**Kick-off: autonomous floor scrubber, 500 mm class**

Cleaning contractors for shops, clinics and stations can't fill their night shifts. They need a battery robot that sweeps, scrubs and dries hard indoor floors in one pass, then refills, drains and charges itself. We plan 2,000 a year.

**Work**
- Scrub 500 mm wide, sweep at least 700 mm wide, and leave the scrubbed strip dry.
- Pick up crumbs and small litter without a separate sweeping round.
- Clean 1,500 m² an hour for 1.5 hours per charge.
- Carry 42 litres of clean and 30 litres of dirty water.
- Run on 24 V, with an average draw of 720 W.

**Site**
- Drive along 900 mm aisles. Stand within 900 mm length and 1,300 mm height.
- Weigh no more than 200 kg without water, for the tail lifts.
- With full tanks, climb 1-in-8 ramps and cross 10 mm sills, not cleaning.
- Floors are wet, with detergent. People walk about, so the stop function must reach PL d of ISO 13849-1.
- One person must be able to push a dead machine away, and empty litter and clean the tanks without tools.

**Our existing dock (fixed)**
- The robot backs in. The lowest 300 mm in front of the dock is free.
- Two charging pads, 38 mm apart and centred 444 mm above the floor, give up to 60 A.
- A floating drain coupling at 348 mm takes a 19 mm spigot.
- A 20 mm filling spout at 988 mm reaches 50 mm into the machine. Allow 20 mm of sideways error.

**Cost**
Works cost is to stay under EUR 7,000, with tooling written off over three years.

Processes and suppliers are open. Please come back with a layout, the load cases and a list of what still needs testing.

**Design reasoning**

## What full tanks do to the wheels

I budget 180 kg dry. With both tanks full that is 180 + 42 + 30 = 252 kg, or 2,470 N. I assume that the front wheel carries 40%.

- **Ramp, 1 in 8:** 2,470 × 0.124 + 2% rolling drag = 356 N. On two wheels of 70 mm radius that is 12.5 N m each.
- **Sill, 10 mm, front wheel of 50 mm radius:** 990 N × 30/40 = 740 N of push.
- **Sill, drive wheels:** 1,480 N × 36 mm = 53 N m for the pair.

Geared hub motors with 15 N m rated and 35 N m peak cover all three: 70 N m / 0.07 m = 1,000 N of peak push. At 820 degrees a second they drive 1.0 m/s. Each has a spring brake with a latching hand release, so a dead robot can be pushed.

## Choosing the layout

| Question | Chosen | Alternative | Why it loses |
|---|---|---|---|
| Scrubbing tool | two counter-rotating rollers, 90 × 500 | two 250 mm discs | discs don't throw litter into a tray |
| Roller drive | motor above the deck, belt at the end | 125 mm motor in line | it would end 258 + 125 = 383 mm from the middle, outside the 338 mm skirt |
| Deck lift | four parallel links | one swinging arm | with 141 mm of reach, 12 mm of wear travel would set the rollers 12/141 × 94 = 8 mm apart in height |
| Steering | two driven wheels, one castor | driven axle and steered wheel | it needs a steering drive as well, and the crossbar's middle is wanted for the squeegee arm |
| Tanks | side by side | stacked | the lower tank's neck would be buried; now both open under one lid |
| Frame | painted steel, stainless mostly where it is wet | all stainless | the cost aim rules it out |

The battery lies low, between floor plate and shelf. The tanks stand on the shelf and the computer and boards hang ahead of them.

## Pressing on the floor without lifting the robot

The links are 187 mm long. They slope 20 mm down at work and 20 mm up when raised, so the deck ends its 40 mm lift at the same place lengthwise.

A self-locking 750 N actuator works through a spring of 3 mm wire, about 13 N/mm. It presses with 26 N as fitted and about 310 N when its travel is used up. The stroke is 75 mm: 42 mm is out at floor level, which leaves 2 mm beyond the lift and 33 mm for wear and pressure.

The motors give 1.2 × 32/14 = 2.7 N m at each roller and 875 rpm. They slide 6 mm to tension the belts.

Two side brushes reach 388 mm from the middle and feed litter inward. They slide on hexagon hubs under light springs and follow the floor.

## Drying, also when the robot turns

The squeegee blades are 712 mm wide and bowed, so that water runs to the suction mouth in the middle. The arm hangs on the crossbar. Its actuator is limited to 18 mm below floor level, where the spring gives at most 260 N. By levers that is 260 × 79/155 = 133 N, shared by the blades and two small castors.

Fifteen degrees of lift raise the front blade 39 mm in the middle and 27 mm at its ends. The beam swings only 5 degrees each way, because it would then meet a drive wheel. Its two knobs sit in open slots, so it breaks away if it catches.

## Seeing and stopping

A safety lidar looks out through a 30 mm gap between skirt and body. Two slanting steel walls carry the body behind it and leave a view of more than 180 degrees. Cameras, ultrasonic sensors and two drop sensors cover what that plane misses.

Stop button, lidar and three rubber contact edges act on a PL d safety controller. It opens two contactors in series, and the brakes close.

## Materials and processes at 2,000 a year

| Pieces | Material | Process | What it asks of the shape |
|---|---|---|---|
| Body shells, hood, lid, skirts | ABS, 3.5 and 4.4 mm | injection moulding | draft, slides at pods and seams |
| Tanks | HDPE, 6 mm | rotational moulding | large radii, ribs against suction, room for shrinkage |
| Chassis, shelf, posts | S235, mostly 3 to 8 mm | laser, bend, weld, powder coat | vents in closed tubes |
| Deck, squeegee, lid hinges | stainless 304 | laser, bend or roll | broken edges, passivated |
| Bearing housings, brush hubs | aluminium 6061-T6 | turning | round seats, set-ups from both ends |
| Blades | natural rubber | die cutting | flat strips |
| Contact carrier | polycarbonate | injection moulding | even walls |

Thermoformed covers need cheaper tools, but bosses would have to be bonded on and each edge trimmed. Over 6,000 machines I choose moulds. To keep their cost down, many sensor and screw holes are drilled in jigs instead of having slides. Blow moulds for the tanks would cost more than this volume repays.

## The axle under the floor plate

A 40 × 40 × 3 crossbar hangs on two posts, 170 mm from the middle. A wheel puts 740 N on it 80 mm further out, which is 59 N m. At a section modulus of 4.7 cm³ that is 13 MPa. S235 yields at 235 MPa, so the standing load doesn't settle the tube's size. The post welds and the hubs' 16 mm axles must still be worked out for sills taken at a run.

## Bought units, cables and hoses

Hub motors, castors, actuators, fan, pump, valves, battery, sensors, computer, motor drivers and safety controller are bought. The control board and the power board are our own. The 150 kg castor carries about 100 kg.

Power runs from battery to main fuse and isolator, then to a switched drive rail and a logic rail. Cables to deck and lid hang in loops. The suction hose rises behind the tanks. Fan exhaust and tank overflow end under the floor plate, away from the electronics.

## Building and servicing it

The chassis is welded and coated first. The deck is built on a bench and pinned to its links. Wheels, brush drives, squeegee arm and the right skirt follow, then battery, shelf, boards, tanks, roof and fan. Covers, the other skirts, squeegee and side brushes go on last.

The right skirt is a door on a gooseneck hinge, held by a magnet. Behind it are the litter tray, one roller and the strainer, all reached by hand. The tank necks have 136 mm bores, enough for an arm.

## Check against the brief

| Target | Verdict |
|---|---|
| Scrub 500, sweep 700 mm | met: 500 and 776 |
| Dry strip | 712 mm of blade covers it straight ahead; turns to be tested |
| Litter in the same pass | to be tested; the tray holds only about 1 litre below its inlet lip |
| 1,500 m²/h | met on straight runs: 1.0 × 0.5 × 3,600 = 1,800, or 1,620 with 10% overlap; with turns to be tested |
| 1.5 hours | met if the draw holds: 25.6 V × 60 Ah / 720 W = 2.1 h |
| 24 V, 720 W average | 24 V met; draw to be tested, since fan and rollers together can exceed it; the fan must then be throttled |
| 42 litres clean | to be tested: 0.103 m² × 0.414 m = 42.6 as drawn, a margin that the moulding's shrinkage can use up, so this tank must grow by about a litre |
| 30 litres dirty | missed in use: about 30.5 to the brim, but the float shuts the fan near 28; the tank must grow by 3 litres, one of them for shrinkage, which may take room from the suction hose |
| 900 mm aisle | met: 780 over the brushes |
| 900 mm long, 1,300 high | met: about 807 and 1,161 |
| 200 kg | 180 by budget; to be weighed |
| Ramp | met on torque: 12.5 of 15 N m; the grip of 356/1,480 = 0.24 is to be tested wet, and the maker must confirm that each brake holds 10.7 N m |
| Sill | met on torque; the drive wheels need a grip of 36/60 = 0.6, which detergent rarely leaves, so the robot must take sills at a run, at a speed to be tested wet and for the shock on the castor |
| PL d | not shown: to be calculated for each chain from sensor to brake, then validated; neither the lidar nor the contact edges cover the rear, so a second safety lidar must watch it, with a shorter field for creeping into the dock; its room beside the suction hose and its view through the rear skirt are still to be checked |
| Pushing by hand | brakes release, but rollers and squeegee may stay pressed on the floor, so both self-locking lifts need a hand release; force to be tested with it |
| Tool-free emptying and cleaning | met: tray, basket and tank covers come off by hand |
| Wet floors, detergent | wheel motors, roller motors and lifts are IP65; spray on lidar and brush motors, and detergent on ABS and polycarbonate, to be tested |
| Dock | heights, pitch and 19 mm spigot met, and what juts out past the contacts stays under 250 mm; 20 mm error to be tested; the filling spout passes only 3 mm above the funnel's rim, which must come down; the battery's maker must confirm 60 A |
| EUR 7,000 | not costed; quotes and the tooling's share must be added up first; painted frame, jig-drilled holes and rotational moulding serve it, the second safety lidar works against it |

The first of these weak spots stays open until the buyer says whether backing out will do; the other two need a change:
- Turning on the spot sweeps a circle of about 1.3 m, so the robot must back out of a dead-end aisle.
- The skirt is rigid. The lidar has to stop the robot before a contact edge touches. Its stop field must outreach the whole way from detection to standstill, measured wet with full tanks, on the level and down the 1-in-8 ramp.
- A single front castor gives a triangular footprint, so hard braking in a turn with full tanks needs a tipping test. From it must come a speed limit for turns at which an emergency stop can't tip the robot.

Release waits for these changes and for those in the table; the model below has none of them yet.

design.py (build123d, millimetres) builds the pieces and their assembly, and ends with product, the parts list, where each made piece names the folder of its shop programs. Its other words: bodies: what moves as one, the first standing still; joins: how the copies of a body hold; joints: a tree, each at 0 in the pose drawn; loops: pins that close a linkage; couples: gears, screws, belts and cables; rolls: how it runs on the floor; springs: their two ends; cables: drawn only; order: each copy with the way it comes from, and how far; show: about six seconds of the product at work; along: threaded on before the wire is fixed; carries: the load of its use; yearly: how many are made in a year; spec: the ratings, loads, sizes and flows of such a product; drives: what moves each axis. Part 1 of 5:

FILE: design.py
"""Autonomous floor scrubber, 500 mm class. It drives toward -x; its left side is -y."""
import math
from bisect import bisect
from contextlib import contextmanager
from functools import cache, partial

from build123d import *


SIDES = (-1, 1)
CUT = Mode.SUBTRACT
UP = (Align.CENTER, Align.CENTER, Align.MIN)
DOWN = (Align.CENTER, Align.CENTER, Align.MAX)

# ---------------------------------------------------------------- Skin
WALL, BODY_WALL = 3.5, 4.4  # lid and skirts; the four large shells, where the melt runs farthest
SEAM = 0.8
SIDE_DRAFT = 0.012  # both ways from the widest line
BOND = 0.1  # glue line
HEM = 250  # the body's lower edge
# height, front, rear, half width, x of the widest line, fullness in front and behind
BODY_ROWS = [
    (230, -362, 365, 326, -146, 4.6, 4.0),
    (400, -360, 362, 322, -141, 4.15, 3.5),
    (560, -354, 358, 315, -128, 3.45, 3.1),
    (720, -343, 346, 304, -97, 2.85, 2.8),
    (880, -324, 327, 286, -44, 2.7, 2.5),
    (1000, -308, 309, 267, -15, 2.6, 2.35),
    (1160, -283, 279, 234, -10, 2.4, 2.2),
]
CROWN_ROWS = [(-330, 1070), (-275, 1096), (-215, 1115), (-140, 1128), (-50, 1134), (50, 1129), (150, 1115), (257, 1093), (330, 1074)]
CROWN_RADIUS = 2500  # across the top
SHOULDER = 24
SCOOP_BROW, SCOOP_ROOT, SCOOP_FOOT = (-312, 972), (-277, 940), (-343, 745)
SCOOP_HALF, SCOOP_BLEND = 112, 10
STEP_CENTRE, STEP_SIZE, STEP_DEPTH, STEP_BLEND = (400, 250), (282, 345), 4.5, 26
RANGER_AT, RANGER_FLOOR, RANGER_MOUTH = (-323, 204, 407), (41, 19), (-372, 386)  # floor of the pocket: middle, half sizes; x and z of its mouth
RANGER_TILT = 25  # the drop sensors look down, at the floor 0.8 m ahead of the bumper
PORT_AT, PORT_RECESS, PORT_RECESS_Z = (331, 0, 348), (136, 25), 342
# seams and edges seen from the side: x, z
HOOD_SEAM = [(-365, 699), (-308, 743), (-248, 787), (-181, 830), (-106, 875), (-22, 918), (81, 959), (173, 988), (257, 1013), (330, 1031)]
SIDE_SEAM = [(-146, 230), (-142, 400), (-133, 511), (-119, 614), (-100, 708), (-78, 785), (-49, 866), (-25, 918), (-5, 955)]
BELT_Z, BELT_END = 513, 148
BELT_SEAM = [(BELT_END, BELT_Z), (170, 518), (188, 533), (210, 552), (250, 582), (295, 607), (380, 638)]
LID_OUTLINE = [(-231, 0), (-228, 76), (-216, 142), (-193, 176), (-150, 196), (-74, 209), (16, 213), (108, 204), (169, 182), (218, 140), (248, 77), (257, 0)]
LID_GAP, LID_PROUD = 3.5, 1.5
LID_ROOT = 1  # radius under the lid, round its wells
HOOD_TILT = 9  # hood and lid leave their moulds leaning back by this much
SCREEN_AT, SCREEN_TILT = (59, 0, 1134), 7.5
SCREEN_SIZE, SCREEN_MODULE = (160, 242), (149, 229)  # the cover glass, and the 10.1 inch panel under it
PLATEAU_SIZE, PLATEAU_BLEND = (238, 316), 22
GROOVE_PATH = [(29, 535), (63, 630), (107, 724), (155, 804), (213, 864), (258, 897), (300, 918), (340, 932)]
GROOVE_RIGHT_END = 172
GROOVE_HALF, GROOVE_DEPTH, GROOVE_LIFT, GROOVE_RUNOUT = 24, 32, 5, 38
GROOVE_RIM = 1.5 * BODY_WALL  # radius of the groove's edge; one wall less inside
SKIRT_PLAN = (-381, 388, 338, -100, 5.6, 3.9)
SKIRT_TOP = 220
SKIRT_ROWS = [(10, 0), (100, 1.2), (150, 2.6), (175, 4.2), (198, 8)]  # height, inset
SKIRT_SHOULDER = 27
NECK_INSET, NECK_TOP = 43, 249
SKIRT_SPLITS = (-192, -146, 138)  # front skirt below and above its step, rear skirt
SKIRT_STEP_Z = 207
RIM_FRONT, RIM_SIDE, RIM_REAR, RIM_RAMP = 72, 39, 35, (-165, -76)
ARCH_X, ARCH_Z = 240, 162
STRIP_Z, STRIP_HEIGHT, STRIP_END = 186, 22, -250
STRIP_RELIEF = (14, 2.2)  # wide and high, on the slot's lower edge: room for the stub of the strip's gate


def between(rows, v):
    """The row at v, on a smooth curve through the rows."""
    k = min(max(bisect([r[0] for r in rows], v) - 1, 0), len(rows) - 2)
    before, a, b, after = rows[max(k - 1, 0)], rows[k], rows[k + 1], rows[min(k + 2, len(rows) - 1)]
    h = b[0] - a[0]
    t, p, q = (v - a[0]) / h, h / (b[0] - before[0]), h / (after[0] - a[0])
    return [(1 + 2 * t) * (1 - t) ** 2 * a[i] + t * (1 - t) ** 2 * p * (b[i] - before[i]) + t * t * (3 - 2 * t) * b[i] + t * t * (t - 1) * q * (after[i] - a[i]) for i in range(1, len(a))]


def blend(a, b, radius):
    """The outer of two surfaces' distances, with the edge between them rounded."""
    return max(a, b) + max(radius - abs(a - b), 0) ** 3 / (6 * radius**2)


def ease(t):
    t = min(max(t, 0), 1)
    return t * t * (3 - 2 * t)


def off_plan(x, y, front, rear, half, widest, full_front, full_rear, end=0):
    """How far x, y lies outside a full oval. For a shell of the front (-1) or rear (1) end, the draft runs on past the widest line."""
    long, n = (widest - front, full_front) if x < widest else (rear - widest, full_rear)
    run = abs(x - widest)
    return (((run / long) ** n + (abs(y) / (half - SIDE_DRAFT * (end * (x - widest) if end else run))) ** n) ** (1 / n) - 1) * half


def crown(x, y):
    return between(CROWN_ROWS, x)[0] - y * y / (2 * CROWN_RADIUS)


def body_skin(x, y, z, end=0):
    return off_plan(x, y, *between(BODY_ROWS, z), end)


def tail_skin(x, y, z, end=0):
    """The body, stepped in round the docking face."""
    reach = (abs((x - STEP_CENTRE[0]) / STEP_SIZE[0]) ** 2.15 + abs((z - STEP_CENTRE[1]) / STEP_SIZE[1]) ** 2.15) ** (1 / 2.15)
    return body_skin(x, y, z, end) + 0.7 * STEP_DEPTH * ease((1 - reach) * STEP_SIZE[0] / STEP_BLEND + 0.5)


def hood_skin(x, y, z):
    """The body under its crown, less the scoop that frees the downward camera's view."""
    def beyond(a, b):
        return ((x - a[0]) * (a[1] - b[1]) + (z - a[1]) * (b[0] - a[0])) / math.dist(a, b)

    flank = (abs(y) - SCOOP_HALF + 0.0006 * (SCOOP_ROOT[1] - z) ** 2) * 0.85 + (x - SCOOP_BROW[0] - 20) * 0.5
    scoop = blend(blend(beyond(SCOOP_BROW, SCOOP_ROOT), beyond(SCOOP_ROOT, SCOOP_FOOT) + y * y / 9000, 1.6 * SCOOP_BLEND), flank, 2 * SCOOP_BLEND)
    return blend(blend(body_skin(x, y, z), z - crown(x, y), 1.7 * SHOULDER), -scoop, SCOOP_BLEND)


def skirt_skin(x, y, z):
    return off_plan(x, y, *SKIRT_PLAN)


def meet(skin, start, way, depth=0.0):
    """Where a ray from inside leaves the skin, moved in by depth; and the skin's normal there."""
    (x, y, z), (u, v, w), low, high = start, way, 0.0, 520.0
    for _ in range(22):
        s = (low + high) / 2
        low, high = (s, high) if skin(x + s * u, y + s * v, z + s * w) < 0 else (low, s)
    x, y, z = x + low * u, y + low * v, z + low * w
    normal = Vector(skin(x + 1, y, z) - skin(x - 1, y, z), skin(x, y + 1, z) - skin(x, y - 1, z), skin(x, y, z + 1) - skin(x, y, z - 1)).normalized()
    return Vector(x, y, z) - normal * depth, normal


def steps(*marks):
    """Values from mark to mark: start, count, end, count, end, ..."""
    return [a + (b - a) * k / n for a, n, b in zip(marks[0::2], marks[1::2], marks[2::2]) for k in range(n)] + [marks[-1]]


def skin_loft(skin, levels, half_turn, depth, start=0):
    """A smooth solid through rings on the skin. A level is (height, depth, degrees that the rays rise); half_turn lists bearings from start, 0 to 180."""
    turn = half_turn[:-1] + [360 - a for a in half_turn[:0:-1]]
    rings = []
    for k, (z, inset, rise) in enumerate(levels):
        up, out = math.sin(math.radians(rise)), math.cos(math.radians(rise))
        points = [meet(skin, (0, 0, z), (out * math.cos(math.radians(a + start)), out * math.sin(math.radians(a + start)), up), depth + inset)[0] for a in turn]
        if k in (0, len(levels) - 1):
            points = [Vector(p.X, p.Y, points[0].Z if rise else z) for p in points]
        rings.append(Wire([Edge.make_spline(points, periodic=True, parameters=[a / 360 for a in turn] + [1])]))
    return Solid.make_loft(rings)


def graded(*marks):
    """Steps that grow and shrink gently: a loft through uneven sections ripples."""
    values = steps(*marks)
    for _ in range(3):
        values[1:-1] = [(a + 2 * b + c) / 4 for a, b, c in zip(values, values[1:], values[2:])]
    return values


def flat_levels(*marks):
    return [(z, 0, 0) for z in graded(*marks)]


@cache
def body_form(depth, start=0):
    return skin_loft(partial(body_skin, end=1 if start else -1), flat_levels(230 - depth, 18, 1050 + depth), steps(0, 30, 180), depth, start)


@cache
def tail_form(depth):
    return skin_loft(partial(tail_skin, end=1), flat_levels(230 - depth, 36, 660 + depth), steps(0, 8, 64, 6, 98, 26, 150, 10, 180), depth, 180)


@cache
def hood_form(depth):
    levels = [(min(h, 1000), 0, max(h - 1000, 0) / 5) for h in graded(690 - depth, 10, 905, 12, 1000, 15, 1150, 4, 1260 + 4 * depth)]
    return skin_loft(hood_skin, levels, steps(0, 20, 130, 5, 150, 14, 169, 4, 180), depth)


@cache
def skirt_form(depth, start=0):
    knee, tuck = SKIRT_ROWS[-1]
    rise = SKIRT_TOP - knee
    levels = [(z, between(SKIRT_ROWS, z)[0] + depth, 0) for z in graded(24 - depth, 30, 192)]
    for angle in steps(18, 7, 82):
        up, out = math.sin(math.radians(angle)), math.cos(math.radians(angle))
        levels.append((SKIRT_TOP - 1.2 - 1.4 * rise * (1 - up) - depth * up, tuck + SKIRT_SHOULDER * (0.95 - out) + depth * out, 0))
    levels += [(SKIRT_TOP - drop - depth, NECK_INSET + more, 0) for drop, more in ((1.2, -8.5), (0.9, -4), (0.6, 0.5), (0.3, 5), (0, 9.5))]  # the ledge
    return skin_loft(skirt_skin, levels, steps(0, 36, 180), 0, start)


@cache
def neck_form(depth, start=0):
    return skin_loft(skirt_skin, [(200 - depth, NECK_INSET, 0), (NECK_TOP + 6 + depth, NECK_INSET + 0.7, 0)], steps(0, 36, 180), depth, start)


def on_flank(x, z, side, skin=body_skin, depth=0.0):
    """A plane on the left or right flank: its z points out, its y up."""
    return facing(*meet(skin, (x, 0, z), (0, side, 0), depth))


def on_end(y, z, end, skin=body_skin, depth=0.0):
    """The same on the front (-1) or the rear (1)."""
    return facing(*meet(skin, (0, y, z), (end, 0, 0), depth))


def facing(point, normal):
    return Plane(point, Vector(0, 0, 1).cross(Vector(normal)), normal)


def across(*runs, y=(-450, 450)):
    """A prism across the robot. Each run is a point (x, z) or a list of points on one smooth curve."""
    runs = [[Vector(x, y[0], z) for x, z in (run if isinstance(run, list) else [run])] for run in runs]
    edges = [Edge.make_spline(run) for run in runs if len(run) > 1]
    edges += [Edge.make_line(a[-1], b[0]) for a, b in zip(runs, runs[1:] + runs[:1]) if (a[-1] - b[0]).length > 0.01]
    return Solid.extrude(Face(Wire(edges)), (0, y[1] - y[0], 0))


def shifted(points, dx, dz):
    return [(x + dx, z + dz) for x, z in points]


def block(x, y, z):
    """A box between the given pairs of coordinates."""
    return Solid.make_box(abs(x[1] - x[0]), abs(y[1] - y[0]), abs(z[1] - z[0]), Plane((min(x), min(y), min(z))))


def rod(plane, d, z0, z1):
    """A cylinder along a plane's z."""
    return Solid.make_cylinder(d / 2, z1 - z0, plane.offset(z0))


def oval(plane, w, h, r, z=0, at=(0, 0)):
    """A rounded rectangle above a plane, as a section to loft."""
    face = Face.make_rect(w, h)
    return plane * Pos(*at, z) * face.fillet_2d(r, face.vertices()).outer_wire()


def swell(*sections):
    return Solid.make_loft(list(sections), ruled=len(sections) == 2)


def above_hood_seam(gap):
    return across(shifted(HOOD_SEAM, 0, gap), (460, 1040), (460, 1250), (-460, 1250), (-460, 690))


def behind_side_seam(gap):
    return across(shifted(SIDE_SEAM, gap, 0), (-5, 1250), (460, 1250), (460, 150), (-146, 150))


def above_belt_seam(gap):
    return across((-460, BELT_Z + gap), shifted(BELT_SEAM, 0, gap), (460, 640), (460, 1250), (-460, 1250))


def lid_prism(gap):
    """The lid's opening, less a gap all round."""
    lean = math.tan(math.radians(HOOD_TILT))
    half = [Vector(x - lean * (crown(x, y) - 1030), y, 1030) for x, y in LID_OUTLINE]
    curve = Edge.make_spline(half + [Vector(p.X, -p.Y, p.Z) for p in half[-2:0:-1]], periodic=True)
    if gap:
        curve = Edge.make_spline([curve @ (k / 40) + (curve % (k / 40)).cross(Vector(0, 0, 1)) * gap for k in range(40)], periodic=True)
    return Solid.extrude(Face(Wire([curve])), (170 * lean, 0, 170))


# ---------------------------------------------------------------- Shells and what they carry
EYE_AT, EYE_DEPTH = (-305, 0, 1017), 12  # forward camera
PANE = (62, 26, 1)
CAMERA, LENSES, LENS_HOLE = (60, 18, 12), (-19, 0, 19), 16
CAMERA_BOSS_Y, CAMERA_BOSS_UP, CAMERA_SCREW_PITCH = 58, 4, 44
POD_AT, POD_TURN, POD_WALL, POD_HEIGHT = (-121, 260, 983), 25, 2.5, 33
POD_FACET = ((-23, POD_HEIGHT), (-78, 6))
POD_LIP = (-70, 24)  # the lower rim ends in a land, not in a feather edge: how far down the pod, and its slant
POD_BROW, POD_LOOK, POD_POCKET, POD_EYE_DOWN, POD_PANE, POD_LENS = -27, 61, 62, 12.8, (50, 11), 9  # the camera looks down out of a pocket
SONAR_Z, SONAR_FRONT_Y, SONAR_SIDE_X = 550, 146, (-232, -36)
SONAR_PITCH, SONAR_D, SONAR_HOLE, SONAR_HEIGHT = 25, 19, 22, 8
REAR_SONAR = (106, 484)
REAR_EYE_Z, STOP_HOLE = 744, 22.5
FLAP_Z, FLAP_SIZE, FLAP_SCREW_Y, FLAP_FLANGE = 988, (130, 44), 79, 2
CONTACT_Z, CONTACT_BAR, CONTACT_PITCH, CONTACT_X = 444, (94, 20, 10), 38, 354
BEACON_X, BEACON_HOLE = -274, 22
STOP_X, STOP_SEAT = -90, 1122
GRIP_X, GRIP_SIZE = -166, (30, 92)
CUP_X, CUP_SIZE, CUP_DEPTH, CUP_WALL = -175, (52, 100), 32, 2.5  # the cup runs on under the lid, so that the fingers hook behind the opening
HANDLE_TOP, HANDLE_TILT, HANDLE_R, HANDLE_SWEEP, HANDLE_D, HANDLE_WALL = (347, 0, 1064), 12, 275, 124, 25, 1.5
STANDOFF_Y, STANDOFF_D, STANDOFF_BACK = 193, 20, 168
HINGE_AT, HINGE_Y, LID_BOSS_AT, LID_BOSS_PITCH, LID_BOSS_Y = (273, 0, 1061), 34, (192, 0, 1086), 26, 52
LID_NOSE_AT, LID_SLOT = (-131, 0, 1105), 3  # the front screws lie in slots, for the lid's shrinkage
HINGE_T, HINGE_GAP, HINGE_CHEEK, HINGE_HUB = 3, 2, 8, 12
NOSE_PEGS, PEG_REACH = [(-330, 100, 276), (-322, 120, 511)], 7  # the front shell hangs on them in rubber, and is held by the seam screws
FLANK_SCREWS = [(-20, 896), (-86, 705), (-123, 527), (-123, 500), (184, 518), (152, 970)]  # x, z, on both sides
REAR_SCREWS = [(-207, 598), (207, 598), (-24, 617), (-105, 1001), (105, 1001)]  # y, z
STRAP, STRAP_EYE, SHELL_PLAY = (40, 14, 3), 7, 0.25  # a tongue, cemented behind one shell; its neighbour's screw draws both onto the frame
VEE = ((-225, 60), (-150, 290))  # the two walls that leave the lidar its view
VEE_SCREWS, NECK_SCREW_Z = (16, 226), 234
NECK_FLANK_X, NECK_REAR_Y = (-122, 96, 170), 100
DOOR_HINGE, DOOR_OPEN, DOOR_POST = (-240, 315), 82, (16, 100, 162)  # the right skirt is the door to tray, roller and strainer. Its post: side, foot, head
DOOR_BOSSES, DOOR_BOSS_Y, DOOR_T, DOOR_NECK, DOOR_LEG = ((22, 32), (-129, 131)), 317, 4, (55, 69), -75
MAGNET, STRIKE_T = (16, 4.5), 1.5
LIDAR_X, LIDAR_D = -232, 60
HOSE_D, HOSE_SINK, HOSE_START, CLIP_WALL, CLIPS_AT = 30, 14, 22, 1.8, (110, 140, 950)

EYE = Plane(EYE_AT, (0, -1, 0), (-math.cos(math.radians(HOOD_TILT)), 0, math.sin(math.radians(HOOD_TILT))))
BROW = facing(((SCOOP_BROW[0] + SCOOP_ROOT[0]) / 2, 0, (SCOOP_BROW[1] + SCOOP_ROOT[1]) / 2), Vector(SCOOP_ROOT[1] - SCOOP_BROW[1], 0, SCOOP_BROW[0] - SCOOP_ROOT[0]).normalized())
CAMERA_SEAT = EYE.offset(-EYE_DEPTH - BODY_WALL - CAMERA[2] - 8)
SCREEN = Plane(SCREEN_AT, z_dir=(math.sin(math.radians(SCREEN_TILT)), 0, math.cos(math.radians(SCREEN_TILT))), x_dir=(math.cos(math.radians(SCREEN_TILT)), 0, -math.sin(math.radians(SCREEN_TILT))))
LID_SEAT = Plane(Location(LID_BOSS_AT, (0, HOOD_TILT, 0)))
LID_NOSE = Plane(Location(LID_NOSE_AT, (0, HOOD_TILT, 0)))
STOP = Plane((STOP_X, 0, STOP_SEAT))
HANDLE = Plane(Location(HANDLE_TOP, (0, -HANDLE_TILT, 0)))
BEACON = facing(*meet(hood_skin, (BEACON_X, 0, 1040), (0, 0, 1)))
BELOW_HEM = block((-460, 460), (-450, 450), (150, HEM))


def shifted_plane(plane, x=0, y=0, z=0):
    return Plane(plane.from_local_coords((x, y, z)), plane.x_dir, plane.z_dir)


def turned(plane, angle):
    return Plane(plane.location * Rot(0, 0, angle))


def pod_plane(side):
    """z out of the flank, y up the pod."""
    up = Vector(math.sin(math.radians(POD_TURN)), 0, math.cos(math.radians(POD_TURN)))
    return Plane((POD_AT[0], side * POD_AT[1], POD_AT[2]), up.cross(Vector(0, side, 0)), (0, side, 0))


def pod_facet(side):
    (v0, h0), (v1, h1) = POD_FACET
    return Plane(pod_plane(side).location * Location((0, v0, h0), (math.degrees(math.atan2(h0 - h1, v0 - v1)), 0, 0)))


def standoff_seat(side):
    """Where a handle standoff meets the frame; z runs out along the standoff."""
    return Plane(HANDLE.from_local_coords((-STANDOFF_BACK, side * STANDOFF_Y, 0)), (0, 1, 0), HANDLE.x_dir)


def vee_plane(side, along=0.0, z=0.0):
    """On the steel face of one wall of the vee; z points forward."""
    a, b = (Vector(x, side * y, z) for x, y in VEE)
    way = (b - a).normalized()
    return facing(a + way * along, Vector(-side * way.Y, side * way.X, 0))


def sonar_seats():
    """Front shell first, then the upper rear shell."""
    front = [on_end(side * SONAR_FRONT_Y, SONAR_Z, -1) for side in SIDES]
    return front + [turned(on_flank(x, SONAR_Z, side), 90) for x in SONAR_SIDE_X for side in SIDES]


def strapped(seat, turn):
    """A screw's seat, squared to the strap that lies behind the wall and runs off at that angle."""
    seat = turned(seat, turn)
    (near, a), (far, b) = (meet(tail_skin, seat.from_local_coords((u, 0, -20)), seat.z_dir, BODY_WALL) for u in (-STRAP_EYE, STRAP[0] - STRAP_EYE))
    chord = (far - near).normalized()
    return Plane(seat.origin, chord, a + b - chord * chord.dot(a + b))


def strap_under(seat):
    corners = [seat.from_local_coords((u, v * STRAP[1] / 2, -20)) for u in (-STRAP_EYE, STRAP[0] - STRAP_EYE) for v in SIDES]
    return seat.offset(min(seat.to_local_coords(meet(tail_skin, corner, seat.z_dir, BODY_WALL + BOND / 4)[0]).Z for corner in corners))


def shell_screws():
    """The seats of the screws in the upper and in the lower rear shell."""
    a, b, c, d, e, f = FLANK_SCREWS
    upper = [strapped(on_flank(*spot, side), 90 - side * (90 + tilt)) for spot, tilt in ((a, 0), (b, -12), (c, -5)) for side in SIDES]
    upper += [strapped(on_flank(*f, side), 90) for side in SIDES] + [strapped(on_end(*spot, 1), 90) for spot in REAR_SCREWS[3:]]
    lower = [strapped(on_flank(*d, side), 90 - side * 90) for side in SIDES] + [strapped(on_flank(*e, side), 90) for side in SIDES]
    return upper, lower + [strapped(on_end(*spot, 1), 90) for spot in REAR_SCREWS[:3]]


def flap_screws():
    return [on_end(side * FLAP_SCREW_Y, FLAP_Z - 3, 1) for side in SIDES]


def neck_screws():
    """Upright seats on the skirts' neck: the left skirt's screws, the door's catch, the rear skirt's screws."""
    def seat(start, way):
        point, normal = meet(skirt_skin, start, way, NECK_INSET + 0.4)
        return facing(point, normal)

    left, right = ([seat((x, 0, NECK_SCREW_Z), (0, side, 0)) for x in NECK_FLANK_X] for side in SIDES)
    return left[:2], right[1], [left[2], right[2]] + [seat((0, side * (NECK_REAR_Y + 3), NECK_SCREW_Z), (1, 0, 0)) for side in SIDES]


def vee_screws():
    return [vee_plane(side, along, NECK_SCREW_Z).offset(WALL) for side in SIDES for along in VEE_SCREWS]


def taper(plane, d0, d1, z0, z1):
    """A lofted cone along a plane's z."""
    return Solid.make_loft([Wire.make_circle(d / 2, plane.offset(z)) for d, z in ((d0, z0), (d1, z1))]).transform_geometry(Matrix())


def sink_screws(seats):
    """Holes for countersunk M4 screws."""
    add([rod(seat, 4.5, -9, 9) for seat in seats], mode=CUT)
    add([taper(turned(seat, 90), 3.2, 15.2, -3, 3) for seat in seats], mode=CUT)


def boss(end, long):
    """A drafted boss for an M4 insert, or a peg. The plane lies on its end, and z points away from the wall."""
    return taper(end, 9.2 + long / 18, 9.2, -long, 0) - rod(end, 5, -8.5, 1) - taper(end, 4.8 - (long - 7) / 18, 4.8, -long - 1, -8)


def pad(plane, w, h, r, z0, z1, draft=2):
    """A rounded rectangle of that size at z0, growing toward z1."""
    more = abs(z1 - z0) * math.tan(math.radians(draft))
    return swell(oval(plane, w, h, r, z0), oval(plane, w + 2 * more, h + 2 * more, r + more, z1)).transform_geometry(Matrix())


def hood_bosses():
    return [Plane(CAMERA_SEAT.from_local_coords((side * CAMERA_BOSS_Y, CAMERA_BOSS_UP, 0)), EYE.x_dir, -EYE.z_dir) for side in SIDES]


@cache
def hood_outside():
    return hood_form(0) - pad(EYE, PANE[0] + 3, PANE[1] + 3, 5, -EYE_DEPTH, 8, 16)


@cache
def hood_room():
    pocket = pad(EYE, PANE[0] + 8, PANE[1] + 8, 7.5, -EYE_DEPTH - BODY_WALL, 8, 16)
    return hood_form(BODY_WALL).cut(pocket, *(boss(end, 36) for end in hood_bosses()))


def hood_windows():
    """The forward camera's opening, and the openings behind the pods."""
    return [pad(EYE, 54, 14, 3, -EYE_DEPTH - 7, 0)], [pad(shifted_plane(pod_plane(side), y=-8), 76, 92, 30, -40, 30) for side in SIDES]


def hood_holes():
    return [(BEACON, BEACON_HOLE, 12)] + [(standoff_seat(side).offset(58), STANDOFF_D + 1, 48) for side in SIDES] + lens_holes(BROW, LENS_HOLE)


def make_hood():
    front, flanks = hood_windows()
    with BuildPart() as hood:
        add(hood_outside())
        add(above_hood_seam(SEAM / 2), mode=Mode.INTERSECT)
        add([lid_prism(0), hood_room(), *front, *flanks], mode=CUT)
        add([rod(seat, d, -deep, 3) for seat, d, deep in hood_holes()], mode=CUT)
    return hood.part


def lid_height(x, y):
    flat = SCREEN_AT[2] - (x - SCREEN_AT[0]) * math.tan(math.radians(SCREEN_TILT))
    reach = (abs(2 * (x - SCREEN_AT[0]) / PLATEAU_SIZE[0]) ** 4 + abs(2 * y / PLATEAU_SIZE[1]) ** 4) ** 0.25
    return flat + (crown(x, y) + LID_PROUD - flat) * ease((reach - 1) * PLATEAU_SIZE[0] / 2 / PLATEAU_BLEND + 0.1)


@cache
def lid_form(depth):
    """All that lies under the lid's upper face, or under its lower one."""
    xs = steps(-244 - depth, 48, 268 + depth)
    half = steps(0, 6, 120, 16, 192, 3, 228 + depth)
    ys, sections = [-y for y in half[:0:-1]] + half, []
    for x in xs:
        top = [Vector(x, y, lid_height(x, y) - depth) for y in ys]
        foot = [Vector(x, y, 1020 - depth) for y in (ys[-1], ys[0])]
        sections.append(Wire([Edge.make_spline(top, parameters=ys), *(Edge.make_line(p, q) for p, q in zip([top[-1], *foot], [*foot, top[0]]))]))
    return Solid.make_loft(sections)


def lid_wells(wall):
    """The stop button's well and the screen's rebate."""
    well = taper(STOP, 46 + 2 * wall, 60 + 2 * wall, -wall, 32)
    return [well.fillet(WALL / 2 + wall, well.edges().sort_by(Axis.Z)[:1]), pad(SCREEN, SCREEN_SIZE[0] + 0.6 + 2 * wall, SCREEN_SIZE[1] + 0.6 + 2 * wall, 6.3 + wall, -1.6 - wall, 1, 10)]


def lid_bosses():
    seats = [(LID_SEAT, k * LID_BOSS_PITCH / 2) for k in SIDES] + [(LID_NOSE, 0)]
    return [Plane(seat.from_local_coords((u, side * LID_BOSS_Y, 0)), seat.x_dir, -seat.z_dir) for seat, u in seats for side in SIDES]


@cache
def lid_outside():
    return lid_form(0).cut(*lid_wells(0))


@cache
def lid_room():
    room = lid_form(WALL).cut(*lid_wells(WALL - 0.5)).solid()
    room = room.fillet(LID_ROOT, [edge for face in room.faces() for rim in face.inner_wires() for edge in rim.edges()])
    return room.cut(*(boss(end, 32) for end in lid_bosses()))


def lid_windows():
    grip = Plane((GRIP_X, 0, crown(GRIP_X, 0)), LID_SEAT.x_dir, LID_SEAT.z_dir)
    return [pad(SCREEN, SCREEN_MODULE[0] + 1, SCREEN_MODULE[1] + 1, 2, -6, 4, 4), pad(grip, GRIP_SIZE[0] - 3, GRIP_SIZE[1] - 3, 13, -10, 10, 8)]


def make_lid():
    with BuildPart() as lid:
        add(lid_outside())
        add(lid_room(), mode=CUT)
        add(lid_prism(LID_GAP), mode=Mode.INTERSECT)
        add([*lid_windows(), rod(STOP, STOP_HOLE, -6, 2)], mode=CUT)
    return lid.part


CUP = Plane((CUP_X, 0, round(crown(CUP_X, 0)) - CUP_DEPTH))


def cup_form(wall):
    form = pad(CUP, CUP_SIZE[0] - 2 * wall, CUP_SIZE[1] - 2 * wall, 14 - wall, wall, CUP_DEPTH + 12 + wall)
    return form.fillet(1.5 * CUP_WALL - wall, form.edges().group_by(Axis.Z)[0])


def make_grip_cup():
    with BuildPart() as cup:
        add(cup_form(0))
        add(lid_form(WALL + BOND), mode=Mode.INTERSECT)
        add(cup_form(CUP_WALL), mode=CUT)
    return cup.part


def egg(plane, half_w, half_h, n):
    turns = [(math.sin(math.radians(a)), math.cos(math.radians(a))) for a in steps(0, 32, 360)[:-1]]
    points = [plane.from_local_coords(Vector(half_w * u, half_h * v) / (abs(u) ** n + abs(v) ** n) ** (1 / n)) for u, v in turns]
    return Wire([Edge.make_spline(points, periodic=True, parameters=list(range(33)))])


def stadium(plane, half_w, half_h):
    slot = oval(plane, 2 * half_w, 2 * half_h, half_h - 1)
    return Wire([Edge.make_spline([slot @ (k / 56) for k in range(56)], periodic=True, parameters=list(range(57)))])


@cache
def pod_form(side, wall):
    at = pod_plane(side)
    with BuildPart() as pod:
        add(swell(egg(shifted_plane(at, y=-4, z=-34 - wall), 69 - 0.7 * wall, 83 - 0.7 * wall, 2.2), egg(shifted_plane(at, y=-3, z=POD_HEIGHT - wall), 43 - 0.65 * wall, 62 - 0.65 * wall, 2.6)))
        split(bisect_by=pod_facet(side).offset(-wall), keep=Keep.BOTTOM)
        fillet(pod.edges().filter_by(lambda e: min(at.to_local_coords(e @ t).Z for t in (0, 0.5, 1)) > -25 and min(abs(plane.to_local_coords(e @ 0.5).Z + wall) for plane in (at.offset(POD_HEIGHT), pod_facet(side))) < 0.01), 4 - wall)
    return pod.part


def pod_eye(side):
    """On the pocket's upper wall."""
    return shifted_plane(Plane(pod_plane(side).location * Location((0, POD_BROW, POD_HEIGHT), (POD_LOOK, 0, 0))), y=-POD_EYE_DOWN)


@cache
def pod_pocket(side, wall):
    """Open toward the floor; its bottom lies just over the hood."""
    at, long, lean = pod_plane(side), 60, math.radians(POD_LOOK)
    brow = lambda out: POD_BROW - (POD_HEIGHT - out) / math.tan(lean) + wall / math.sin(lean)
    sections = [oval(at, POD_POCKET + 2 * wall + out / 4, long, 5 + wall, out, (0, brow(out) - long / 2)) for out in (-4 - wall, POD_HEIGHT + 4)]
    under = at.from_local_coords((0, -48, 0))
    floor = on_flank(under.X, under.Z, side).offset(POD_WALL + 0.7 - wall)
    pocket = swell(*sections).split(floor).solid()
    return pocket if wall else pocket.fillet(POD_WALL / 2, pocket.faces().sort_by(Axis(floor.origin, floor.z_dir))[0].edges())


@cache
def pod_outside(side):
    return pod_form(side, 0) - pod_pocket(side, 0)


def pod_lip(side):
    """The land at the lower rim; z points up the pod."""
    return Plane(pod_plane(side).location * Location((0, POD_LIP[0], POD_FACET[1][1]), (0, 0, -side * POD_LIP[1])) * Rot(-92, 0, 0))


@cache
def pod_room(side):
    """Two ribs place the camera, which is bonded between them"""
    ribs = [pad(shifted_plane(pod_plane(side), k * (CAMERA[0] / 2 + 1.1), -20), 1.6, 14, 0.5, 14, POD_HEIGHT, 0.6) for k in SIDES]
    return pod_form(side, POD_WALL).cut(pod_pocket(side, POD_WALL), *ribs)


def lens_holes(seat, d):
    return [(shifted_plane(seat, x), d, 6) for x in LENSES]


@cache
def make_left_pod():
    with BuildPart() as pod:
        add(pod_outside(-1))
        add([pod_room(-1), hood_form(-BOND)], mode=CUT)
        split(bisect_by=pod_lip(-1))
        add([rod(seat, d, -POD_WALL - 1, 1) for seat, d, _ in lens_holes(pod_eye(-1), POD_LENS)], mode=CUT)
    return pod.part


def make_right_pod():
    left = make_left_pod()
    with BuildPart() as pod:
        mirror(left, about=Plane.XZ)
    return pod.part


def make_pod_window():
    with BuildPart() as pane:
        with BuildSketch():
            RectangleRounded(*POD_PANE, 3)
        extrude(amount=PANE[2])
    return pane.part


def make_camera_window():
    with BuildPart() as pane:
        with BuildSketch():
            RectangleRounded(*PANE[:2], 4)
        extrude(amount=PANE[2])
    return pane.part


def nose_pegs():
    """Where each peg enters its bracket."""
    return [Plane((x, side * y, z), (0, 1, 0), (1, 0, 0)) for x, y, z in NOSE_PEGS for side in SIDES]


def ranger_seats():
    way = (-math.cos(math.radians(RANGER_TILT)), 0, -math.sin(math.radians(RANGER_TILT)))
    return [facing((RANGER_AT[0], side * RANGER_AT[1], RANGER_AT[2]), way) for side in SIDES]


def pocketed(form, pockets, floor_r, rim_r):
    """A form less its pockets, rounded at their floors and rims."""
    with BuildPart() as body:
        add(form)
        for pocket in pockets:
            add(pocket.fillet(floor_r, pocket.faces().sort_by(SortBy.AREA)[0].edges()), mode=CUT)
        skin = body.faces().sort_by(SortBy.AREA)[-1]
        fillet([edge for edge in skin.edges() if any(pocket.bounding_box().min.Z < (edge @ 0.5).Z < pocket.bounding_box().max.Z for pocket in pockets)], rim_r)
    return body.part


@cache
def nose_form(wall):
    w, h = (half + 0.45 * wall for half in RANGER_FLOOR)
    pockets = [swell(egg(seat.offset(-wall), w, h, 4), egg(facing((RANGER_MOUTH[0] + wall, seat.origin.Y, RANGER_MOUTH[1]), (-1, 0, 0)), w + 34, h + 30, 3.2)) for seat in ranger_seats()]
    return pocketed(body_form(wall), pockets, 3 + wall, 7 - wall)


@cache
def nose_room():
    return nose_form(BODY_WALL).cut(*(boss(eye.offset(PEG_REACH), 34 + PEG_REACH) for eye in nose_pegs()))


def nose_windows():
    return [pad(facing(seat.offset(-BODY_WALL / 2).origin, (-1, 0, 0)), 50, 14.5, 2, -7, 7) for seat in ranger_seats()]


def sonar_holes(seats):
    return [(shifted_plane(seat, x=k * SONAR_PITCH / 2), SONAR_HOLE, 8) for seat in seats for k in SIDES]


def make_front_shell():
    with BuildPart() as shell:
        add(nose_form(0))
        add([above_hood_seam(-SEAM / 2), behind_side_seam(-SEAM / 2), BELOW_HEM], mode=CUT)
        add([nose_room(), *nose_windows()], mode=CUT)
        add([rod(seat, d, -deep - 4, 12) for seat, d, deep in sonar_holes(sonar_seats()[:4])], mode=CUT)
    return shell.part


@cache
def groove_line():
    """A smooth curve along the skin, from the low end on the left to the high end on the right."""
    left = [meet(body_skin, (x, 0, between(GROOVE_PATH, x)[0]), (0, -1, 0))[0] for x in steps(GROOVE_PATH[0][0], 220, 230)]
    back = []
    for y in steps(left[-1].Y, 120, 0)[1:]:
        point = left[-1]
        for _ in range(6):
            point = meet(body_skin, (0, y, between(GROOVE_PATH, point.X)[0]), (1, 0, 0))[0]
        back.append(point)
    points = left + back + [Vector(p.X, -p.Y, p.Z) for p in (left + back)[-2::-1] if p.X >= GROOVE_RIGHT_END]
    return Edge.make_spline(points[:-1:16] + points[-1:])


def groove_station(s, sink):
    """A plane across the groove, s along it and sink under the skin; its x points out."""
    line = groove_line()
    t = min(max(s / line.length, 0), 1)
    point, way = line @ t, line % t
    out = meet(body_skin, (0, 0, point.Z), Vector(point.X, point.Y, 0).normalized())[1]
    out = (out - way * out.dot(way)).normalized()
    return Plane(point - out * sink + way * (s - t * line.length), out, way)


@cache
def groove(wall):
    long, half, deep = groove_line().length, GROOVE_HALF + wall, GROOVE_DEPTH + GROOVE_LIFT + wall
    rounded = [(-half * math.cos(a), math.sin(a), 0) for a in map(math.radians, (5, 20, 35, 52, 70))]
    run = [(s, 1, 0) for s in graded(0, 3, 36, 2, 80, 30, long - 80, 2, long - 36, 3, long - 4)]
    runout = [(long - 4 + (GROOVE_RUNOUT + 1.2 * wall) * t, 1, (GROOVE_DEPTH + wall) * t * t) for t in (0.25, 0.5, 0.7, 0.88, 1.04, 1.18)]
    return Solid.make_loft([Wire([Edge.make_ellipse(deep * f, half * f, groove_station(s, -GROOVE_LIFT - rise))]) for s, f, rise in rounded + run + runout])


@cache
def back_outside():
    return body_form(0, 180) - groove(0)


@cache
def back_room():
    return body_form(BODY_WALL, 180) - groove(BODY_WALL)


def groove_rim(shape, wall):
    """The edge between the groove and the skin, or the same edge inside the wall."""
    rims = [edge for edge in shape.edges() if edge.length > 2 * groove_line().length and BELT_Z < (edge @ 0.5).Z < FLAP_Z]
    return min(rims, key=lambda edge: abs(body_skin(*(edge @ 0.25), 1) + wall))


def rear_eye_holes():
    return lens_holes(on_end(0, REAR_EYE_Z, 1), LENS_HOLE)


def flap_opening(gap):
    return pad(facing(on_end(0, FLAP_Z, 1).origin, (1, 0, 0)), FLAP_SIZE[0] - gap, FLAP_SIZE[1] - gap, FLAP_SIZE[1] / 2 - 1, -18, 8, 1)


def drain_hole():
    return facing(groove_station(4, HOSE_SINK).origin, (0, -1, 0)), HOSE_D + 1, 28


def gate_seat(z, *skin):
    """A small flat on the back, where the sprue is cut off"""
    return facing(on_end(0, z, 1, *skin).origin + Vector(0.4, 0, 0), (1, 0, 0))


BACK_GATE, STERN_GATE = gate_seat(634.5), gate_seat(166.5, skirt_skin, between(SKIRT_ROWS, 166.5)[0])


def gate_flat(seat):
    return pad(seat, 15, 4, 1.5, 0, -2, 5)


def make_upper_rear_shell():
    with BuildPart() as shell:
        add(back_outside())
        add(behind_side_seam(SEAM / 2), mode=Mode.INTERSECT)
        add(above_belt_seam(SEAM / 2), mode=Mode.INTERSECT)
        add([above_hood_seam(-SEAM / 2), back_room(), flap_opening(0)], mode=CUT)
        for wall in (BODY_WALL, 0):
            fillet(groove_rim(shell.part, wall), GROOVE_RIM - wall)
        add(gate_flat(BACK_GATE))
        add([rod(seat, d, -deep - 4, 12) for seat, d, deep in sonar_holes(sonar_seats()[4:]) + rear_eye_holes() + [drain_hole()]], mode=CUT)
        sink_screws(shell_screws()[0] + flap_screws())
    return shell.part


def rear_sonar_seats():
    return [on_end(side * REAR_SONAR[0], REAR_SONAR[1], 1, tail_skin) for side in SIDES]


PORT = facing(PORT_AT, (1, 0, 0))
CONTACT = facing((CONTACT_X, 0, CONTACT_Z), (1, 0, 0))


@cache
def dock_form(wall):
    (w, h), floor = (half + 0.6 * wall for half in PORT_RECESS), facing((PORT_AT[0] - wall, 0, PORT_RECESS_Z), (1, 0, 0))
    return pocketed(tail_form(wall), [swell(stadium(floor, w, h), stadium(floor.offset(40), w + 30, h + 16))], 7 + wall, 6 - wall)


def tail_windows():
    return [pad(CONTACT, 103, 65, 5, -8, 12), rod(PORT, 20.3, -7, 3)]


def make_lower_rear_shell():
    with BuildPart() as shell:
        add(dock_form(0))
        add(behind_side_seam(SEAM / 2), mode=Mode.INTERSECT)
        add([above_belt_seam(-SEAM / 2), BELOW_HEM, dock_form(BODY_WALL), *tail_windows()], mode=CUT)
        add([rod(seat, SONAR_D + 0.1, -12, 12) for seat in rear_sonar_seats()], mode=CUT)
        sink_screws(shell_screws()[1])
    return shell.part


def flap_flange():
    return pad(facing(on_end(0, FLAP_Z, 1).origin, (1, 0, 0)), 2 * FLAP_SCREW_Y + 16, FLAP_SIZE[1] + 12, 22, -26, 8, 1)


def flap_slits():
    at = facing(on_end(0, FLAP_Z, 1).origin, (1, 0, 0))
    return [pad(at, 96, 2.4, 1, -20, 6, 0.6), pad(at, 2.4, 20, 1, -21, 7, 0.6)]


@cache
def flap_outside():
    return (body_form(BODY_WALL, 180) & flap_flange()) + (body_form(0, 180) & flap_opening(0.4))


@cache
def flap_room():
    hollow = pad(facing(on_end(0, FLAP_Z, 1).origin, (1, 0, 0)), FLAP_SIZE[0] - 6, FLAP_SIZE[1] - 6, FLAP_SIZE[1] / 2 - 4, 8, -28, 1)
    return body_form(BODY_WALL + FLAP_FLANGE, 180) + (body_form(FLAP_FLANGE, 180) & hollow)


def flap_holes():
    return [(facing(seat.offset(-BODY_WALL - FLAP_FLANGE / 2).origin, (1, 0, 0)), 5.5, 4) for seat in flap_screws()]


def make_slit_flap():
    with BuildPart() as flap:
        add(flap_outside())
        add([flap_room(), *flap_slits()], mode=CUT)
        add([rod(seat, d, -deep, deep) for seat, d, deep in flap_holes()], mode=CUT)
    return flap.part


def behind_vee(ahead):
    """All that lies behind the vee's steel walls, or behind a line that much ahead of them."""
    inner, outer = ([vee_plane(side, along, 190).offset(ahead).origin for side in SIDES] for along in (-20, 330))
    return Solid.extrude(Face(Wire.make_polygon([inner[0], inner[1], outer[1], (0, 400, 190), (0, -400, 190), outer[0]])), (0, 0, 80))


def lidar_notch():
    return pad(Plane((LIDAR_X + 20, 0, 200)), LIDAR_D + 50, 2 * VEE[0][1] - 4, 36, 0, 70, 0.6)


@cache
def bow_outside():
    tops = [vee_plane(side, math.dist(*VEE) / 2, NECK_TOP).offset(WALL / 2 + 0.15) for side in SIDES]
    rims = [pad(Plane(top.origin, top.x_dir, (0, 0, 1)), math.dist(*VEE) - 4, WALL - 0.6, 0.8, 0, SKIRT_TOP - 2 - NECK_TOP, 0.6) for top in tops]
    bow = skirt_form(0).fuse(*rims).solid()
    return bow.fillet(WALL / 2, [edge for edge in bow.edges() if edge.length < math.dist(*VEE) and VEE[0][0] - WALL < (edge @ 0.5).X < VEE[1][0] and abs((edge @ 0.5).Z - SKIRT_TOP) < 1])


def behind_bow(gap):
    below, above = SKIRT_SPLITS[0] + gap, SKIRT_SPLITS[1] + gap
    return across((below, 0), (below, SKIRT_STEP_Z - gap), (above, SKIRT_STEP_Z - gap), (above, 300), (460, 300), (460, 0))


def strip_slot(gap):
    half = STRIP_HEIGHT / 2 - gap
    nose = [(STRIP_END - half + half * math.sin(math.radians(a)), STRIP_Z + (half - 0.6) * math.cos(math.radians(a))) for a in steps(0, 6, 180)]
    return across((-400, STRIP_Z + half + 0.4), nose, (-400, STRIP_Z - half - 0.8))


def strip_relief():
    return pad(facing((SKIRT_PLAN[0] + 13, 0, STRIP_Z - STRIP_HEIGHT / 2), (-1, 0, 0)), *STRIP_RELIEF, 0.8, 0, 14)


BELOW_BOW = block((-460, 460), (-450, 450), (0, RIM_FRONT))

def make_front_skirt():
    with BuildPart() as skirt:
        add(bow_outside())
        add([behind_bow(-1), BELOW_BOW, behind_vee(0), lidar_notch()], mode=CUT)
        add([skirt_form(WALL), strip_slot(0)], mode=CUT)
        add(strip_relief(), mode=CUT)
        sink_screws(vee_screws())
    return skirt.part


def make_light_strip():
    with BuildPart() as strip:
        add(skirt_form(0))
        add(strip_slot(BOND), mode=Mode.INTERSECT)
        add(skirt_form(WALL), mode=CUT)
    return strip.part


def make_led_tape():
    with BuildPart() as tape:
        add(skirt_form(WALL + BOND))
        add(block((-400, STRIP_END - 14), (-400, 400), (STRIP_Z - 5, STRIP_Z + 5)), mode=Mode.INTERSECT)
        add(skirt_form(WALL + 2), mode=CUT)
    return tape.part


def rim_height(x):
    return RIM_FRONT + (RIM_SIDE - RIM_FRONT) * ease((x - RIM_RAMP[0]) / (RIM_RAMP[1] - RIM_RAMP[0]))


def door_outline(side):
    (below, above, rear), (low, high) = SKIRT_SPLITS, sorted((side * 270, side * 400))
    ramp = [(x, rim_height(x)) for x in steps(RIM_RAMP[0], 8, RIM_RAMP[1])]
    step, notch = SKIRT_STEP_Z - 1, ((-4, 84, NECK_TOP - 5), (-94, -4, SKIRT_TOP + 3))[side > 0]
    top = [(notch[1] + 4, NECK_TOP), (notch[1], notch[2]), (notch[0], notch[2]), (notch[0] - 4, NECK_TOP)]
    return across((below + 1, RIM_FRONT), ramp, (rear - 1, RIM_SIDE), (rear - 1, NECK_TOP), *top, (above + 1, NECK_TOP), (above + 1, step), (below + 1, step), y=(low, high))


def waist_form(wall, start):
    """Skirt and neck along the sides (0) or round the rear (180), rounded where the neck stands on the ledge."""
    front, rear = (SKIRT_SPLITS[2] - 30, 460) if start else (SKIRT_SPLITS[0] - 30, SKIRT_SPLITS[2] + 30)
    form = ((skirt_form(wall, start) + neck_form(wall, start)) & block((front - wall, rear + wall), (-450, 450), (0, 300))).solid()
    foot = [edge for edge in form.edges() if all(abs((edge @ t).Z - (SKIRT_TOP - 0.6 - wall)) < 0.25 for t in (0, 0.5, 1))]
    return form.fillet(WALL / 2 + wall, foot)


@cache
def waist_outside(start):
    return waist_form(0, start)


@cache
def waist_room(start):
    return waist_form(WALL, start)


def door_bosses():
    return [Plane((x, DOOR_BOSS_Y, z), (1, 0, 0), (0, -1, 0)) for x, z in grid(*DOOR_BOSSES)]


@cache
def door_room(side):
    ribs = [pad(facing((15, side * 324, z), (0, side, 0)), 210, 1.6, 0.5, 0, 14, 1) for z in (80, 115, 150)]
    return waist_room(0).cut(*ribs, *(boss(end, 22) for end in door_bosses() if side > 0))


def side_skirt(side):
    with BuildPart() as skirt:
        add(waist_outside(0))
        add(door_outline(side), mode=Mode.INTERSECT)
        add(door_room(side), mode=CUT)
        if side < 0:
            sink_screws(neck_screws()[0])
    return skirt.part


def make_left_skirt():
    return side_skirt(-1)


def make_right_skirt():
    return side_skirt(1)


def stern_trims():
    """The arch for the squeegee with all below the rim; all above the neck; the notch in the neck."""
    heel = [(ARCH_X - 26 + 25 * math.sin(math.radians(a)), RIM_REAR + 26 - 25 * math.cos(math.radians(a))) for a in steps(0, 4, 88)]
    arch = [(ARCH_X + 1, 118), (ARCH_X + 8, 141), (ARCH_X + 26, 156), (ARCH_X + 48, ARCH_Z - 2), (ARCH_X + 70, ARCH_Z - 1)]
    return [across((100, RIM_REAR - 0.5), heel, arch, (460, ARCH_Z + 2), (460, 0), (100, 0)), across((100, NECK_TOP + 0.5), (460, NECK_TOP - 3), (460, 300), (100, 300)), pad(facing((330, 0, NECK_TOP), (1, 0, 0)), 104, 22, 8, 0, 30)]


AHEAD_OF_STERN = block((-460, SKIRT_SPLITS[2] + 1), (-450, 450), (0, 300))


def make_rear_skirt():
    with BuildPart() as skirt:
        add(waist_outside(180))
        add([AHEAD_OF_STERN, *stern_trims()], mode=CUT)
        add(waist_room(180), mode=CUT)
        add(gate_flat(STERN_GATE))
        sink_screws(neck_screws()[2])
    return skirt.part


def bumper_edge(bearings):
    """A rubber contact edge along the skirt's rim."""
    sections = []
    for a in bearings:
        point, normal = meet(skirt_skin, (0, 0, 0), (math.cos(math.radians(a)), math.sin(math.radians(a)), 0))
        z = rim_height(point.X) + 5
        at = facing(point + Vector(0, 0, z) - normal * (between(SKIRT_ROWS, z)[0] + 2), normal)
        lip = [at.from_local_coords((0, v, out)) for v, out in ((8, 0), (7, 8.3), (3, 12.8), (-3, 12.8), (-7, 8.3), (-8, 0))]
        sections.append(Wire([Edge.make_spline(lip), Edge.make_line(lip[-1], lip[0])]))
    with BuildPart() as edge:
        add(Solid.make_loft(sections))
        add(skirt_form(-BOND), mode=CUT)
    return edge.part


def make_front_bumper_edge():
    return bumper_edge(steps(120.5, 60, 240.1))


def make_left_bumper_edge():
    return bumper_edge(steps(240.7, 30, 292))


def make_right_bumper_edge():
    return bumper_edge(steps(68, 30, 119.3))


def sonar_form(wall):
    with BuildPart() as form:
        add(swell(oval(Plane.XY, 63 - 2 * wall, 39 - 2 * wall, 19 - wall, -wall), oval(Plane.XY, 56 - 1.6 * wall, 32 - 1.6 * wall, 15.5 - 0.8 * wall, SONAR_HEIGHT - wall)))
        fillet(form.edges().group_by(Axis.Z)[-1], 2.5 - wall)
    return form.part


def sonar_spigots(*sizes):
    return [taper(Plane((k * SONAR_PITCH / 2, 0, 0)), *sizes) for k in SIDES]


def make_sonar_housing():
    with BuildPart() as housing:
        add(sonar_form(0))
        add(sonar_form(1.8), mode=CUT)
        add(sonar_spigots(SONAR_HOLE - 0.4, SONAR_HOLE - 0.15, -5, SONAR_HEIGHT - 1))
        add(sonar_spigots(SONAR_D + 0.38, SONAR_D + 0.06, -6, SONAR_HEIGHT + 1), mode=CUT)
    return housing.part


def make_sonar():
    with BuildPart() as sonar:
        Cylinder(SONAR_D / 2, 18, align=DOWN)
        chamfer(sonar.edges().group_by(Axis.Z)[-1], 1)
        with Locations((0, 0, -18)):
            Box(8, 5, 5, align=DOWN)  # keyed plug
    return sonar.part


def make_depth_camera():
    with BuildPart() as camera:
        with BuildSketch():
            RectangleRounded(*CAMERA[:2], 3)
        extrude(amount=-CAMERA[2])
        with Locations(*((x, 0) for x in LENSES)):
            Cylinder(4, 1, mode=CUT)  # lenses and projector
        with Locations(*((k * CAMERA_SCREW_PITCH / 2, 0, -CAMERA[2]) for k in SIDES)):
            Cylinder(1.5, 6, align=UP, mode=CUT)
    return camera.part


def make_range_sensor():
    with BuildPart() as sensor:
        with BuildSketch():
            RectangleRounded(58, 21, 3)
        extrude(amount=-14)
        with BuildSketch():
            RectangleRounded(48, 13, 2)
        extrude(amount=BODY_WALL - 0.5)
        with Locations((-9, 0, BODY_WALL - 0.5), (9, 0, BODY_WALL - 0.5)):
            Cylinder(4.5, 2, mode=CUT)
    return sensor.part


def make_beacon_base():
    with BuildPart() as base:
        Cylinder(22, 4, align=UP)
        fillet(base.edges().group_by(Axis.Z)[-1], 2.5)
        Cylinder(BEACON_HOLE / 2 - BOND, 14, align=DOWN)
    return base.part


def make_beacon_lens():
    with BuildPart() as lens:
        Sphere(17, arc_size1=0, align=UP)
    return lens.part


def make_handle_tube():
    with BuildPart() as tube:
        with BuildLine() as path:
            CenterArc((-HANDLE_R, 0), HANDLE_R, -HANDLE_SWEEP / 2, HANDLE_SWEEP)
        with BuildSketch(Plane(path.line @ 0, z_dir=path.line % 0)):
            Circle(HANDLE_D / 2)
            Circle(HANDLE_D / 2 - HANDLE_WALL, mode=CUT)
        sweep()
    return tube.part


def handle_ends():
    return [HANDLE.location * Pos(-HANDLE_R, 0) * Rot(0, 0, side * HANDLE_SWEEP / 2) * Location((HANDLE_R, 0, 0), (-90 * side, 0, 0)) for side in SIDES]


def make_drain_hose():
    long = groove_line().length
    with BuildPart() as hose:
        add(Solid.make_loft([Wire.make_circle(HOSE_D / 2, groove_station(s, HOSE_SINK)) for s in steps(HOSE_START, 40, long + 2)]))
        add(Solid.make_loft([Wire.make_circle(HOSE_D / 2 - 3, groove_station(s, HOSE_SINK)) for s in steps(HOSE_START - 4, 40, long - 10)]), mode=CUT)
    return hose.part


def drain_boss():
    """On the dirty tank's flank, behind the groove's low end."""
    mouth = drain_hole()[0].origin
    return facing((mouth.X, 0.3 - TANK_SIDE, mouth.Z), (0, -1, 0))


def drain_leg():
    """From the elbow's middle to the boss, and to the end of its thread"""
    reach = round(drain_boss().origin.Y - TANK_BOSS[3] - drain_hole()[0].origin.Y)
    return reach, reach + 13


def make_drain_elbow():
    """Its leg along -z is screwed into the dirty tank's boss; the other one swivels, and carries the drain hose."""
    mouth, leg = drain_hole()[0], drain_leg()[1]
    spout = Plane(mouth.location.inverse() * groove_station(HOSE_START, HOSE_SINK).location)
    with BuildPart() as elbow:
        Sphere(HOSE_D / 2 - 0.5)
        add([rod(Plane.XY, TANK_BOSS[0], -leg, 0), rod(spout, HOSE_D - 5, -18, 14)])
        add([rod(Plane.XY, 20, -leg - 1, 6), rod(spout, 18, -18, 15)], mode=CUT)
    return elbow.part


def drafted_disc(r, half, draft):
    """Widest at its parting line; a negative draft makes it a bore."""
    return revolved([(0, -half), (r - draft, -half), (r, 0), (r - draft, half), (0, half)])


def make_hose_clip():
    bore, half, draft, tip = HOSE_D / 2 + 0.1, 5, 0.1, 1.6
    deep, wide = GROOVE_DEPTH + GROOVE_LIFT - BOND, GROOVE_HALF - BOND
    foot = wide**2 / deep  # the radius of the groove's floor
    with BuildPart() as clip:
        add(drafted_disc(bore + CLIP_WALL, half, draft))
        with Locations((HOSE_SINK + GROOVE_LIFT - deep + foot, 0)):
            add(drafted_disc(foot, half, draft))
        add(drafted_disc(bore, half, -draft), mode=CUT)
        with BuildSketch():
            Polygon((0, 0), (20, -35), (20, 35), align=None)
        extrude(amount=half, both=True, mode=CUT)
        with PolarLocations(bore + tip - 0.2, 2, -60, 240):
            add(drafted_disc(tip, half, draft))
    return clip.part


# ---------------------------------------------------------------- Chassis and upper frame
FLOOR_Z, FLOOR_T = 251, 8
FLOOR_TOP = FLOOR_Z + FLOOR_T
FLOOR_PLAN = [(-346, 310, 110), (110, 308, 300), (262, 268, 160), (346, 165, 160)]  # x, y, corner radius
NOSE_Z, NOSE_T, NOSE_PLAN = 128, 8, [(-345, 290, 70), (-160, 290, 8)]
VEE_T, VEE_CABLE, VEE_SLOT = 5, (150, 185), (52, 10)  # the slots let a straight driver through to the links' front screws
# bore, hole, plate, and the height of the flange: on the shelf it is a collar that keeps drips out of the lower bay
GROMMETS = {"Tank grommet": (21.6, 28, 6, 1.5), "Funnel grommet": (31.6, 38, 6, 1.5), "Fan grommet": (49.4, 56, 6, 1.5), "Wall grommet": (26, 30, 5, 1.5), "Floor grommet": (32, 36, FLOOR_T, 1.5),
            "Shelf grommet": (50, 54, 6, 8), "Roof grommet": (50, 54, 5, 1.5), "Hose grommet": (60, 64, FLOOR_T, 1.5), "Pipe grommet": (39, 46, 6, 1.5), "Peg grommet": (9.7, 13, 4, 1.5)}
SHELF_Z, SHELF_T = 488, 6
SHELF_TOP = SHELF_Z + SHELF_T
SHELF_PLAN = [(-336, 300, 165), (70, 300, 300), (235, 255, 160), (322, 130, 140)]
ROOF_Z, ROOF_T = 940, 5
ROOF_TOP = ROOF_Z + ROOF_T
ROOF_PLAN = [(-248, 170, 60), (-150, 256, 120), (60, 256, 200), (206, 212, 10), (276, 70, 60)]
FRAME_T, FLANGE = 4, 32
SIDE_WALL_AT, SIDE_WALL_LONG, SIDE_WALL_PITCH, SIDE_WALL_T, SIDE_WALL_EYE = (-98, 250), 196, 150, 5, 21
LEG_AT, LEG_WIDE = (216, 236), 32  # the battery slides out to the left, between wall and leg
BULKHEAD_X, BULKHEAD_HALF = -203, 190
POST_SIZES = {"Side post": (100, 76), "Rear post": (50, 28)}  # width, pitch of the screws
POSTS = [("Side post", (-55, 264), 90), ("Side post", (-55, -264), -90), ("Rear post", (263, 0), 0)]  # inner face, and the way that it looks
BRACKET_EYE = 17
STAY_X, STAY_T, SKIRT_PLAY, PROP_W = 138, 6, 1.5, 24  # stays and props back the skirts when the bumper strikes
FRONT_PROPS_Y, SIDE_PROPS_X, RIM_PROP_Z = (60, 200), (-215, -175), (72, 86)
AXLE_X, WHEEL_R, WHEEL_W, TRACK = 183, 70, 58, 500
BAR, BAR_WALL, BAR_Z, BAR_HALF, AXLE_POST_Y = 40, 3, 114, 212, 170
AXLE_D, AXLE_FLAT, BLOCK, CAP_T, CAP_BOLTS = 16, 7, (60, 44), 10, (32, 24)
CASTOR_X, CASTOR_BOLTS = -282, (80, 60)
BRUSH_X, BRUSH_Y, BRUSH_R, TUFTS, BRUSH_FACE_Z, BRUSH_BOLTS, BRUSH_PLATE_T = -258, 245, 144, 22, 104, 84, 3
GEAR_MOTOR_BOLTS = 19.8
LIDAR_Z, LIDAR_BOLTS, LIDAR_FEET = 176, 44, (36, 102)
LINK_Y, LINK_T, LUG_T, LINK_FRONT, LINK_REAR, LINK_RISE = 106, 4, 8, (-182, 160), (4, 140), 50
PIVOT_D, PIVOT_LONG, BUSH_D = 10, 6.2, 12
ARM_HINGE, ARM_Y = (AXLE_X, 172), 61
DECK_X, ARM_LIFT_X, LIFT_PIN_Z, LIFT_TOP_Z, FORK_HALF, CHEEK_T = -41, 262, 192, 414, 24, 4
BATTERY_X, BATTERY, STRAP_Y, STRAP_FOOT, STRAP_WIDE = 100, (180, 400, 190), 103, 26, 30
BATTERY_STOP, BATTERY_STOP_PITCH, BATTERY_PAD, PAD_GAP = (60, 16), 40, (160, 26, 5), 3.5  # the foam is drawn free
SUCTION_FLOOR, SUCTION_RISER, SUCTION_ROOF = (284, 88), (284, 98), (224, -88)
# boxes on the floor plate: x, y, turn, pitch of their two screws
FLOOR_UNITS = {"Wheel driver": [(-275, 0, 90, 164)], "Fuse block": [(-266, 140, 90, 76)], "Roller driver": [(-185, -135, 90, 108), (-185, 135, 90, 108)], "Contactor": [(-265, 215, 0, 76), (-265, -145, 0, 76)], "Main fuse": [(-265, -215, 0, 84)],
               "Pump": [(-85, 135, 90, 124)], "Water valve": [(-180, 0, 90, 58)], "Drain valve": [(300, -130, 0, 58)]}
# the same on the bulkhead: y, z
BULKHEAD_UNITS = {"Computer": [(0, 600, 0, 204)], "Modem": [(90, 865, 0, 96)], "Safety controller": [(-85, 865, 0, 96)]}
